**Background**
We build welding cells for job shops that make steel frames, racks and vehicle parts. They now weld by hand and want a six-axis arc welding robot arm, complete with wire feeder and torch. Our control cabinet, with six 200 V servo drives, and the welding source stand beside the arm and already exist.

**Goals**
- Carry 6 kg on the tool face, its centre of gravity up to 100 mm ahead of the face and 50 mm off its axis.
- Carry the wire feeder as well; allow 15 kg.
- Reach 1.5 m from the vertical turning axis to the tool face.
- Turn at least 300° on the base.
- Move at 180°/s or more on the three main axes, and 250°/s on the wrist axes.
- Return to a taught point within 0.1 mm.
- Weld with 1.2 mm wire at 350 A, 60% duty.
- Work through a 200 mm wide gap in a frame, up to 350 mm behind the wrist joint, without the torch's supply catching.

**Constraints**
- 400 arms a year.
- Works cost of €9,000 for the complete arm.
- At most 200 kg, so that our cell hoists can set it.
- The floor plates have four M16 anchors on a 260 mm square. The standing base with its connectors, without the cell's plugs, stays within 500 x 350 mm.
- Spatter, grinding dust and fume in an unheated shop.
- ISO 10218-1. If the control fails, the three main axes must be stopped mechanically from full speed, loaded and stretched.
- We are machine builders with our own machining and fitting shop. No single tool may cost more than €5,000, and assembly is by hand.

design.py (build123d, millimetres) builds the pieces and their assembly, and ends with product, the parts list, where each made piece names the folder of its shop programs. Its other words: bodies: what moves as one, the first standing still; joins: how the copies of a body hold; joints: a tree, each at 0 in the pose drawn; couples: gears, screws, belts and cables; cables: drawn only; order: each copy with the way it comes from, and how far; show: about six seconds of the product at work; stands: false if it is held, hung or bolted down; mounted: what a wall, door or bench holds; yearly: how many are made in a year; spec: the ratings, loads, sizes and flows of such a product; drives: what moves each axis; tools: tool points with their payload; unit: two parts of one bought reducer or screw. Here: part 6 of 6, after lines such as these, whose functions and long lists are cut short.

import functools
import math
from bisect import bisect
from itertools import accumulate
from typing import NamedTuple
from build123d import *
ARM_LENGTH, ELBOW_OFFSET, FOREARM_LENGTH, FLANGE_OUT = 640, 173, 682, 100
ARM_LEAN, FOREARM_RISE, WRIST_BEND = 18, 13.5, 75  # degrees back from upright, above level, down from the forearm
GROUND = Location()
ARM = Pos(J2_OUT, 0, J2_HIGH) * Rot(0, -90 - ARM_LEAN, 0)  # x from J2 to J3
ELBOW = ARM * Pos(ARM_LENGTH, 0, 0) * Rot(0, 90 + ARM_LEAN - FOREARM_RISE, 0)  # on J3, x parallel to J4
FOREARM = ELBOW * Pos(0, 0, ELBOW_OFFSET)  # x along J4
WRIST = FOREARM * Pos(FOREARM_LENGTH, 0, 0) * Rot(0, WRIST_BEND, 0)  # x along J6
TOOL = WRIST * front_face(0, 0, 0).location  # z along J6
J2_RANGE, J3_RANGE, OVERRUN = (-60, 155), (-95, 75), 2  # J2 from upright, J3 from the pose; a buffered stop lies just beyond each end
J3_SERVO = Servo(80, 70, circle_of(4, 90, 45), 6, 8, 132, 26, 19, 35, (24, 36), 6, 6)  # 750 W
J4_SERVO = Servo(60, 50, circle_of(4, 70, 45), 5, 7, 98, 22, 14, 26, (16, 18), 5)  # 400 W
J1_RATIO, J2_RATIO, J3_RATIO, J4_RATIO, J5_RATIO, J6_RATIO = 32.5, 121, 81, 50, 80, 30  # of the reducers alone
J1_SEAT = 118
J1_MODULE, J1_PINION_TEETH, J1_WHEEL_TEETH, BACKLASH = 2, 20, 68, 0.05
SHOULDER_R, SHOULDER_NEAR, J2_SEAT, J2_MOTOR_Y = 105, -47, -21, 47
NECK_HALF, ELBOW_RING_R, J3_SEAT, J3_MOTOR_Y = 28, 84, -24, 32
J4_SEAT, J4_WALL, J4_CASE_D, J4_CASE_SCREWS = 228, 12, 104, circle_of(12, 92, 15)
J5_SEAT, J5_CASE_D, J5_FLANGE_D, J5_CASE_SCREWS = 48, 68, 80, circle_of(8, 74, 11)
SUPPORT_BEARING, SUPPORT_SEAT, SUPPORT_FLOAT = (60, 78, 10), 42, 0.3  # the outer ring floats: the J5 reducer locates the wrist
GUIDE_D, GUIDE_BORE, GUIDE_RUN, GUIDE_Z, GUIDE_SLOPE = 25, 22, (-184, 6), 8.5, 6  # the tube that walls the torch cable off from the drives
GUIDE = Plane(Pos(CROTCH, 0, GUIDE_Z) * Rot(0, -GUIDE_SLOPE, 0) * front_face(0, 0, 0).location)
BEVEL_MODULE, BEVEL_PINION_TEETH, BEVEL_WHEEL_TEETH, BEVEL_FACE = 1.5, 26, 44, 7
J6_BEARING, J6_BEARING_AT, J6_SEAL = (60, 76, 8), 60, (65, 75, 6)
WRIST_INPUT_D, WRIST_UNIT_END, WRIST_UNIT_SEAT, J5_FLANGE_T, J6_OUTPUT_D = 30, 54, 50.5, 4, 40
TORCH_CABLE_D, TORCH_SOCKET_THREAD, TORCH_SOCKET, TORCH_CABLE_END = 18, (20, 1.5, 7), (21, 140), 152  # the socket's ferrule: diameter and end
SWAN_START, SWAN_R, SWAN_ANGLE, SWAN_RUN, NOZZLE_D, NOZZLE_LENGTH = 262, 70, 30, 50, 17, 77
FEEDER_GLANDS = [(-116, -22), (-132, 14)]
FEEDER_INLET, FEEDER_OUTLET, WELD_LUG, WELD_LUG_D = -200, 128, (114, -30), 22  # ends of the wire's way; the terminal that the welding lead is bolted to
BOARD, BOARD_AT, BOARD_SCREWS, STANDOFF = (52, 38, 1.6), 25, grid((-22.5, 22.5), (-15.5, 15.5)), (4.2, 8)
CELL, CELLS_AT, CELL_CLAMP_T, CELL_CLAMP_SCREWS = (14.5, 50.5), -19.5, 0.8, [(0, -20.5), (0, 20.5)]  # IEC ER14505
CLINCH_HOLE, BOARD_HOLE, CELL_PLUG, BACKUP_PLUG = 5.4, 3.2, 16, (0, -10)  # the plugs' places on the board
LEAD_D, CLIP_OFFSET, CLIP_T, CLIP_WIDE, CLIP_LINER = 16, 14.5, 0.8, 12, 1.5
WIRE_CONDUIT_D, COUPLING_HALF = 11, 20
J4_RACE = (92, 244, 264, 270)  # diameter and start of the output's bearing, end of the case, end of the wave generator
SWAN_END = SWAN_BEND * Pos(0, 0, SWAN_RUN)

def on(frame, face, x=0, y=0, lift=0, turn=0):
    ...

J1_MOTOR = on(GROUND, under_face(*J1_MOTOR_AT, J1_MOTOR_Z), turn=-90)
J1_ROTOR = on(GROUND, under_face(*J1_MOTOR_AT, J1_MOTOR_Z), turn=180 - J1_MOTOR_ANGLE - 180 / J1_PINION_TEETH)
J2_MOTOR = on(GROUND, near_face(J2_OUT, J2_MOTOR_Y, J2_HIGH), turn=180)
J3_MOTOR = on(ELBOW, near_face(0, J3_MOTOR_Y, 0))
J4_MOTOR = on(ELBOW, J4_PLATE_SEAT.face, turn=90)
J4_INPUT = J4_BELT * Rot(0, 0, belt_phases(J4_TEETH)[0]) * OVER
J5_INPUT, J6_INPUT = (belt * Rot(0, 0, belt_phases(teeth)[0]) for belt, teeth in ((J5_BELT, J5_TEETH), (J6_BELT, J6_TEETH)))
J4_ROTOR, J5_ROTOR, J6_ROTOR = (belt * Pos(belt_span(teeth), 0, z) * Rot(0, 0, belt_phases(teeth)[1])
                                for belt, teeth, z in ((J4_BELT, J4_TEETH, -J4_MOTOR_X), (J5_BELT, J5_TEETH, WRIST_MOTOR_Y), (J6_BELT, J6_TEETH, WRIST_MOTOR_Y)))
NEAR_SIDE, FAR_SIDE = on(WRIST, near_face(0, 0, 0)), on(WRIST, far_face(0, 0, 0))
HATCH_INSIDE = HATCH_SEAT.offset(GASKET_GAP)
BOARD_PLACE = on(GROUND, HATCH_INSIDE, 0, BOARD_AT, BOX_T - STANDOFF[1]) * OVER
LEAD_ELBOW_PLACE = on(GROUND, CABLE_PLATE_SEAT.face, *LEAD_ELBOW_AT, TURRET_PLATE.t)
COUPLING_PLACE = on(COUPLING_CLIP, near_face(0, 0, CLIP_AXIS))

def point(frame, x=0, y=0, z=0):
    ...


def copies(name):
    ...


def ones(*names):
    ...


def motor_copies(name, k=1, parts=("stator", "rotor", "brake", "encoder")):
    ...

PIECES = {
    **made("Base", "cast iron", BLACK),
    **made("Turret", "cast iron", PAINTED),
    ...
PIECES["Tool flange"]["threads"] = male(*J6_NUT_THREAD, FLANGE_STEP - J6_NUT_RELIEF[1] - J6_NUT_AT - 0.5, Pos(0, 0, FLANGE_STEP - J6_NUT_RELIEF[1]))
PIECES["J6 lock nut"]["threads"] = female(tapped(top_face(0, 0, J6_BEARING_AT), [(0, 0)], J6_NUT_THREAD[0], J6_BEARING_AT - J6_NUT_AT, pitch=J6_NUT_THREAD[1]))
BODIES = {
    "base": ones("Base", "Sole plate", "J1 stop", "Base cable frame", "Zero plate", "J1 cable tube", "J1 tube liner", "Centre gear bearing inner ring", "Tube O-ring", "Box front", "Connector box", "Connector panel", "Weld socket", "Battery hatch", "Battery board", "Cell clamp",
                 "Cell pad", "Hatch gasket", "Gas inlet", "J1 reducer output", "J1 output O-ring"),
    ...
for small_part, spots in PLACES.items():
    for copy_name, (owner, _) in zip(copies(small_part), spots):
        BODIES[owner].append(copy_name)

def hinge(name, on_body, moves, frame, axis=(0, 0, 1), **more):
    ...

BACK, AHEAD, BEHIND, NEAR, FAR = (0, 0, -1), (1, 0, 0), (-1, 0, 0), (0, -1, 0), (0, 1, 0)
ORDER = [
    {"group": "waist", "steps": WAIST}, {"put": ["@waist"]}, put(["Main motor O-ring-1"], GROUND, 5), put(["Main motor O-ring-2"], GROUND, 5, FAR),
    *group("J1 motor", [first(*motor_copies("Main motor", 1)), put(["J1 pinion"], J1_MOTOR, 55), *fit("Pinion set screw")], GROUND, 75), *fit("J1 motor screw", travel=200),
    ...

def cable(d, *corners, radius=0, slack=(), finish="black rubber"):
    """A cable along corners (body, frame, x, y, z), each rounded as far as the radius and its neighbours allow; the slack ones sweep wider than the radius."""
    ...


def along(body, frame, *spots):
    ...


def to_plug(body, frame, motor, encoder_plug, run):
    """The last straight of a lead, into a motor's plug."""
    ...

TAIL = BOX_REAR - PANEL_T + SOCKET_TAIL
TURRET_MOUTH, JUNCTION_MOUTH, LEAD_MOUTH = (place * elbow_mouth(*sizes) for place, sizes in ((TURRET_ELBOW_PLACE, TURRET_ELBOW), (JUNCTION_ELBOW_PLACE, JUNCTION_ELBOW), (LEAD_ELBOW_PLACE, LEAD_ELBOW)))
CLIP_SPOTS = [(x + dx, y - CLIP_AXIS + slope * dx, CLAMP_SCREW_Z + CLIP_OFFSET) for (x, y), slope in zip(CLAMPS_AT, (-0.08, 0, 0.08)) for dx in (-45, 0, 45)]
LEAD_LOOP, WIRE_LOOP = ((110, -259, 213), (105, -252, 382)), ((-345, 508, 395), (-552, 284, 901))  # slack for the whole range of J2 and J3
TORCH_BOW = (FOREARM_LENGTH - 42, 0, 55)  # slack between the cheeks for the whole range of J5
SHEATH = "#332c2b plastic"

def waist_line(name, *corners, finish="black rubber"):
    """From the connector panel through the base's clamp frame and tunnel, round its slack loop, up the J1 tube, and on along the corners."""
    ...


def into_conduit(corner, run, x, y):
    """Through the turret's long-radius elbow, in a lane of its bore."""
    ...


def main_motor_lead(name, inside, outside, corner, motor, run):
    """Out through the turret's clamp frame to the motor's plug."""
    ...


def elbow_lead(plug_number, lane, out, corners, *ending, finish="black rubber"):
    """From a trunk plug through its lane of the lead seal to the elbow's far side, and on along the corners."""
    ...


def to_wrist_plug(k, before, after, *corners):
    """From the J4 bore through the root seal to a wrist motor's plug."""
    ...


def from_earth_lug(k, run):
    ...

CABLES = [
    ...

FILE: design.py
    cable(LEAD_D, *along("turret", LEAD_MOUTH, (0, 0, 2), (0, 0, 14), (0, 0, 55)), ("turret", GROUND, *LEAD_LOOP[0]), ("lower arm", GROUND, *LEAD_LOOP[1]), *along("lower arm", ARM, *CLIP_SPOTS),
          *along("elbow", ELBOW, (-98, -158, 40), (-28, -135, 142), (WELD_LUG[0], -96, ELBOW_OFFSET), (WELD_LUG[0], WELD_LUG[1] - 16, ELBOW_OFFSET), (WELD_LUG[0], WELD_LUG[1], ELBOW_OFFSET)), radius=400, finish=SHEATH),
    cable(WIRE_CONDUIT_D, *along("turret", COUPLING_PLACE, (0, 0, -10), (0, 0, -140)), *along("lower arm", GROUND, *WIRE_LOOP),
          *along("elbow", ELBOW, (-289, 64, 132), (-240, 0, ELBOW_OFFSET), (FEEDER_INLET, 0, ELBOW_OFFSET)), radius=900, finish=SHEATH),
    cable(TORCH_CABLE_D, *along("elbow", ELBOW, (FEEDER_OUTLET, 0, ELBOW_OFFSET), (190, 0, ELBOW_OFFSET)), *along("forearm", on(FOREARM, GUIDE), (0, 0, GUIDE_RUN[0] - 25), (0, 0, GUIDE_RUN[1] + 20)),
          ("forearm", FOREARM, *TORCH_BOW), ("wrist", WRIST, 20, 0, 10), *along("flange", TOOL, (0, 0, FLANGE_OUT + 25), (0, 0, TORCH_CABLE_END)), radius=70, finish=SHEATH),
    waist_line("weld", ("turret", GROUND, -46, -40, 185), *along("turret", LEAD_ELBOW_PLACE, (0, 0, -34), (0, 0, 0)), finish=SHEATH),
    waist_line("gas", *into_conduit((41, -11, 190), 30, -6.6, 0), finish="blue plastic"),
    waist_line("power trunk", *into_conduit((56, -35, 193), 19, 0, -5.6)),
    waist_line("signal trunk", *into_conduit((63, -13, 196), 37, 0, 5.6)),
    main_motor_lead("J1 power", 72, 172, (-7, 175, 262), J1_MOTOR, 45),
    main_motor_lead("J1 encoder", 71, 161, (7, 165, 300), J1_MOTOR, 60),
    main_motor_lead("J2 power", 78, 176, (76, 169, 226), J2_MOTOR, 45),
    main_motor_lead("J2 encoder", 70, 160, (88, 185, 215), J2_MOTOR, 55),
    elbow_lead(1, 0, 70, [(170, 110, 85)], *to_plug("elbow", J3_MOTOR, J3_SERVO, False, 60)),
    elbow_lead(1, 2, 88, [(130, 132, 90)], *to_plug("elbow", J3_MOTOR, J3_SERVO, True, 60)),
    elbow_lead(1, 1, 45, [], *to_plug("elbow", J4_MOTOR, J4_SERVO, False, 30)),
    elbow_lead(1, 3, 50, [(292, 60, 110)], *to_plug("elbow", J4_MOTOR, J4_SERVO, True, 28)),
    elbow_lead(0, 0, 62, [(114, 59, 96), (100, 42, 150), (112, 24, 163), (161, 19, 177)], *to_wrist_plug(0, 290, 345, (385, 17, 13))),
    elbow_lead(0, 1, 67, [(100, 73, 89), (92, 0, 112), (104, -4, 146), (159, -15, 160)], *to_wrist_plug(1, 297, 334)),
    elbow_lead(0, 2, 47, [(120, 42, 89), (-58, 43, 83), (-102, 44, 58), (*FEEDER_GLANDS[1], 49), (*FEEDER_GLANDS[1], 132)]),
    elbow_lead(0, 3, 62, [(120, 51, 88), (-100, 52, 88), (-152, 40, 48), (*FEEDER_GLANDS[0], 49), (*FEEDER_GLANDS[0], 136)]),
    cable(4, *from_earth_lug(0, 16), *along("base", GROUND, (-200, -25, 64), (TAIL + 16, -12, 55), (TAIL, -12, 55)), finish="green plastic"),
    cable(4, *from_earth_lug(1, 10), ("lower arm", ARM, 80, -116, 20), finish="green plastic"),
    cable(4, ("base", BOARD_PLACE, *BACKUP_PLUG, 8), ("base", BOARD_PLACE, *BACKUP_PLUG, 48), *along("base", GROUND, (-212, 74, 70), (-222, 62, 98), (TAIL, 62, 98))),
    *(cable(2.5, *along("base", on(GROUND, HATCH_INSIDE), (way_out * 25, CELLS_AT + side * 10, -7), (way_out * 35, CELLS_AT + side * 10, -7), (way_out * 35, CELLS_AT + side * 10, -26), (way_out * CELL_PLUG, BOARD_AT, -26), (way_out * CELL_PLUG, BOARD_AT, -13)), finish="red plastic")
      for way_out, side in ((1, 1), (-1, -1))),
]

product = {
    "name": "Six-axis arc welding robot, 6 kg, 1.5 m",
    "yearly": 400,
    "pieces": PIECES,
    "bodies": BODIES,
    "joins": [["J1 seal-1", "Turret-1", "press"], ["J6 seal-1", "Wrist cap-1", "press"], *([nut, "Connector box-1", "press"] for nut in copies("Clinch nut")),
              *([post, "Battery hatch-1", "press"] for post in copies("Standoff")), *([pad, "J1 stop-1", "glue"] for pad in copies("Buffer")),
              *([seal, "Elbow housing-1", "press"] for seal in copies("Lead seal")), *([part, "Trunk socket-1", "press"] for part in copies("Trunk plug")), ["Lug boot-1", "Wire feeder-1", "press"],
              ["J1 tube liner-1", "J1 cable tube-1", "press"], ["J1 tube liner-1", "J1 cable tube-1", "snap"], ["Centre gear bearing outer ring-1", "J1 centre gear-1", "press"],
              ["Support bearing inner ring-1", "J6 reducer case-1", "press"], ["Cell pad-1", "Cell clamp-1", "glue"],
              ["J6 tail seal-1", "Wrist housing-1", "press"], ["Root seal-1", "Forearm-1", "press"], ["Crotch bush-1", "Forearm-1", "press"], ["Torch guide-1", "Crotch bush-1", "press"],
              ["Torch dowel-1", "Tool flange-1", "press"], ["Torch dowel-2", "Torch holder-1", "press"], ["Neck key-1", "Torch holder-1", "press"],
              *([pin, "Bevel pinion-1", "press"] for pin in copies("Pinion dowel")), *([f"Wrist motor plug-{k}", f"Wrist motor encoder-{k}", "press"] for k in (1, 2)),
              ["Wire coupling-1", "Clip liner-4", "clamp"]],
    # The ranges are the controller's. A hard stop lies beyond both ends of J1, J2 and J3; the wrist's axes have the controller's limits only.
    # To spare the torch cable, the controller also holds the sum of J4 and J6 to 252 degrees each way.
    "joints": [
        hinge("J1", "base", "turret", Pos(0, 0, J1_SEAT), range=[-170, 170]),
        hinge("J2", "turret", "lower arm", ARM * Pos(0, J2_SEAT), FAR, range=[ARM_LEAN + end for end in J2_RANGE]),
        hinge("J3", "lower arm", "elbow", ELBOW * Pos(0, J3_SEAT), FAR, range=list(J3_RANGE)),
        hinge("J4", "elbow", "forearm", FOREARM * Pos(J4_RACE[1], 0), AHEAD, range=[-150, 150]),
        hinge("J5", "forearm", "wrist", WRIST, FAR, range=[-105 - WRIST_BEND, 130 - WRIST_BEND]),
        hinge("J6", "wrist", "flange", TOOL * Pos(0, 0, J6_BEARING_AT), range=[-220, 220]),
        hinge("J1 centre gear", "turret", "J1 centre gear", Pos(0, 0, J1_SEAT)),
        hinge("J1 rotor", "turret", "J1 rotor", J1_ROTOR, BACK),
        hinge("J2 rotor", "turret", "J2 rotor", J2_MOTOR, BACK),
        hinge("J3 rotor", "elbow", "J3 rotor", J3_MOTOR, BACK),
        hinge("J4 input", "elbow", "J4 input", J4_INPUT * Pos(0, 0, J4_SEAT)),
        hinge("J4 rotor", "elbow", "J4 rotor", J4_ROTOR, BACK),
        hinge("J5 input", "forearm", "J5 input", J5_INPUT * Pos(0, 0, J5_SEAT), BACK),
        hinge("J5 rotor", "forearm", "J5 rotor", J5_ROTOR, BACK),
        hinge("J6 pinion", "wrist", "J6 pinion", FAR_SIDE * Pos(0, 0, SUPPORT_SEAT)),
        hinge("J6 input", "wrist", "J6 input", J6_INPUT * Pos(0, 0, WRIST_UNIT_SEAT)),
        hinge("J6 rotor", "forearm", "J6 rotor", J6_ROTOR),
    ],
    "couples": [
        {"follows": "J1 centre gear", "drive": "J1", "ratio": -J1_RATIO, "between": ones("J1 centre gear", "J1 reducer output"), "unit": True},
        {"follows": "J1 rotor", "drive": "J1 centre gear", "ratio": -J1_WHEEL_TEETH / J1_PINION_TEETH, "between": ones("J1 pinion", "J1 centre gear")},
        {"follows": "J2 rotor", "drive": "J2", "ratio": J2_RATIO, "between": ones("J2 input gear", "J2 reducer output"), "unit": True},
        {"follows": "J3 rotor", "drive": "J3", "ratio": -J3_RATIO, "between": ones("J3 input gear", "J3 reducer output"), "unit": True},
        {"follows": "J4 input", "drive": "J4", "ratio": -J4_RATIO, "between": ones("J4 wave generator", "J4 reducer output"), "unit": True},
        {"follows": "J4 rotor", "drive": "J4 input", "between": ones("J4 motor pulley", "J4 pulley"), "belt": "J4 belt-1"},
        {"follows": "J5 input", "drive": "J5", "ratio": -J5_RATIO, "between": ones("J5 wave generator", "J5 reducer output"), "unit": True},
        {"follows": "J5 rotor", "drive": "J5 input", "between": ["Wrist motor pulley-1", "Wrist pulley-1"], "belt": "J5 belt-1"},
        {"follows": "J6 pinion", "drive": "J6", "ratio": -BEVEL_WHEEL_TEETH / BEVEL_PINION_TEETH, "between": ones("Bevel pinion", "Bevel wheel")},
        {"follows": "J6 input", "drive": "J6 pinion", "ratio": -J6_RATIO, "between": ones("J6 wave generator", "J6 reducer output"), "unit": True},
        # The J6 belt runs from the forearm, so J5 turns this pulley too and the controller corrects for it; only J6's share is coupled
        {"follows": "J6 rotor", "drive": "J6 input", "between": ["Wrist motor pulley-2", "Wrist pulley-2"], "belt": "J6 belt-1"},
    ],
    # Each rating is the lesser of the reducer's and of the motor's through its gearing, at 80% for J1 to J3 and 70% for the wrist.
    "drives": [
        {"joint": "J1", "by": motor_copies("Main motor", 1)[:2], "rated": 490, "peak": 1225, "speed": 230, "brake": True},
        {"joint": "J2", "by": motor_copies("Main motor", 2)[:2], "rated": 610, "peak": 1800, "speed": 200, "brake": True},
        {"joint": "J3", "by": motor_copies("J3 motor")[:2], "rated": 155, "peak": 460, "speed": 296, "brake": True},
        {"joint": "J4", "by": motor_copies("J4 motor")[:2], "rated": 39, "peak": 98, "speed": 294, "brake": True},
        {"joint": "J5", "by": motor_copies("Wrist motor", 1)[:2], "rated": 20, "peak": 43, "speed": 294, "brake": True},
        {"joint": "J6", "by": motor_copies("Wrist motor", 2)[:2], "rated": 6.5, "peak": 15, "speed": 427, "brake": True, "with": "J5"},
    ],
    "tools": [{"on": "Tool flange-1", "at": point(TOOL, z=FLANGE_OUT), "payload_kg": 6}],
    "cables": CABLES,
    "order": ORDER,
    "show": [{"move": {"J1": -40, "J2": 55, "J3": -15, "J4": 30, "J5": -20, "J6": -110}, "seconds": 1.5},
             {"move": {"J1": 0, "J2": 45, "J3": -2, "J4": 0, "J5": -15, "J6": 0}, "seconds": 1.5, "steady": True},
             {"move": {"J1": 40, "J2": 55, "J3": -15, "J4": -30, "J5": -20, "J6": 115}, "seconds": 1.5, "steady": True},
             {"move": {"J1": 0, "J2": 0, "J3": 0, "J4": 0, "J5": 0, "J6": 0}, "seconds": 1.5}],
    "stands": False,
    "mounted": ["Base-1"],
    "spec": {"grams": 165000,
             "loads": [{"on": "Feeder bracket-1", "newtons": 150, "way": [0, 0, -1]}],
             "flows": [{"of": "shielding gas", "in": point(TOOL, z=TORCH_CABLE_END + 2), "out": point(TOOL * SWAN_END, 5.5, 0, NOZZLE_LENGTH - 2)}]},
}
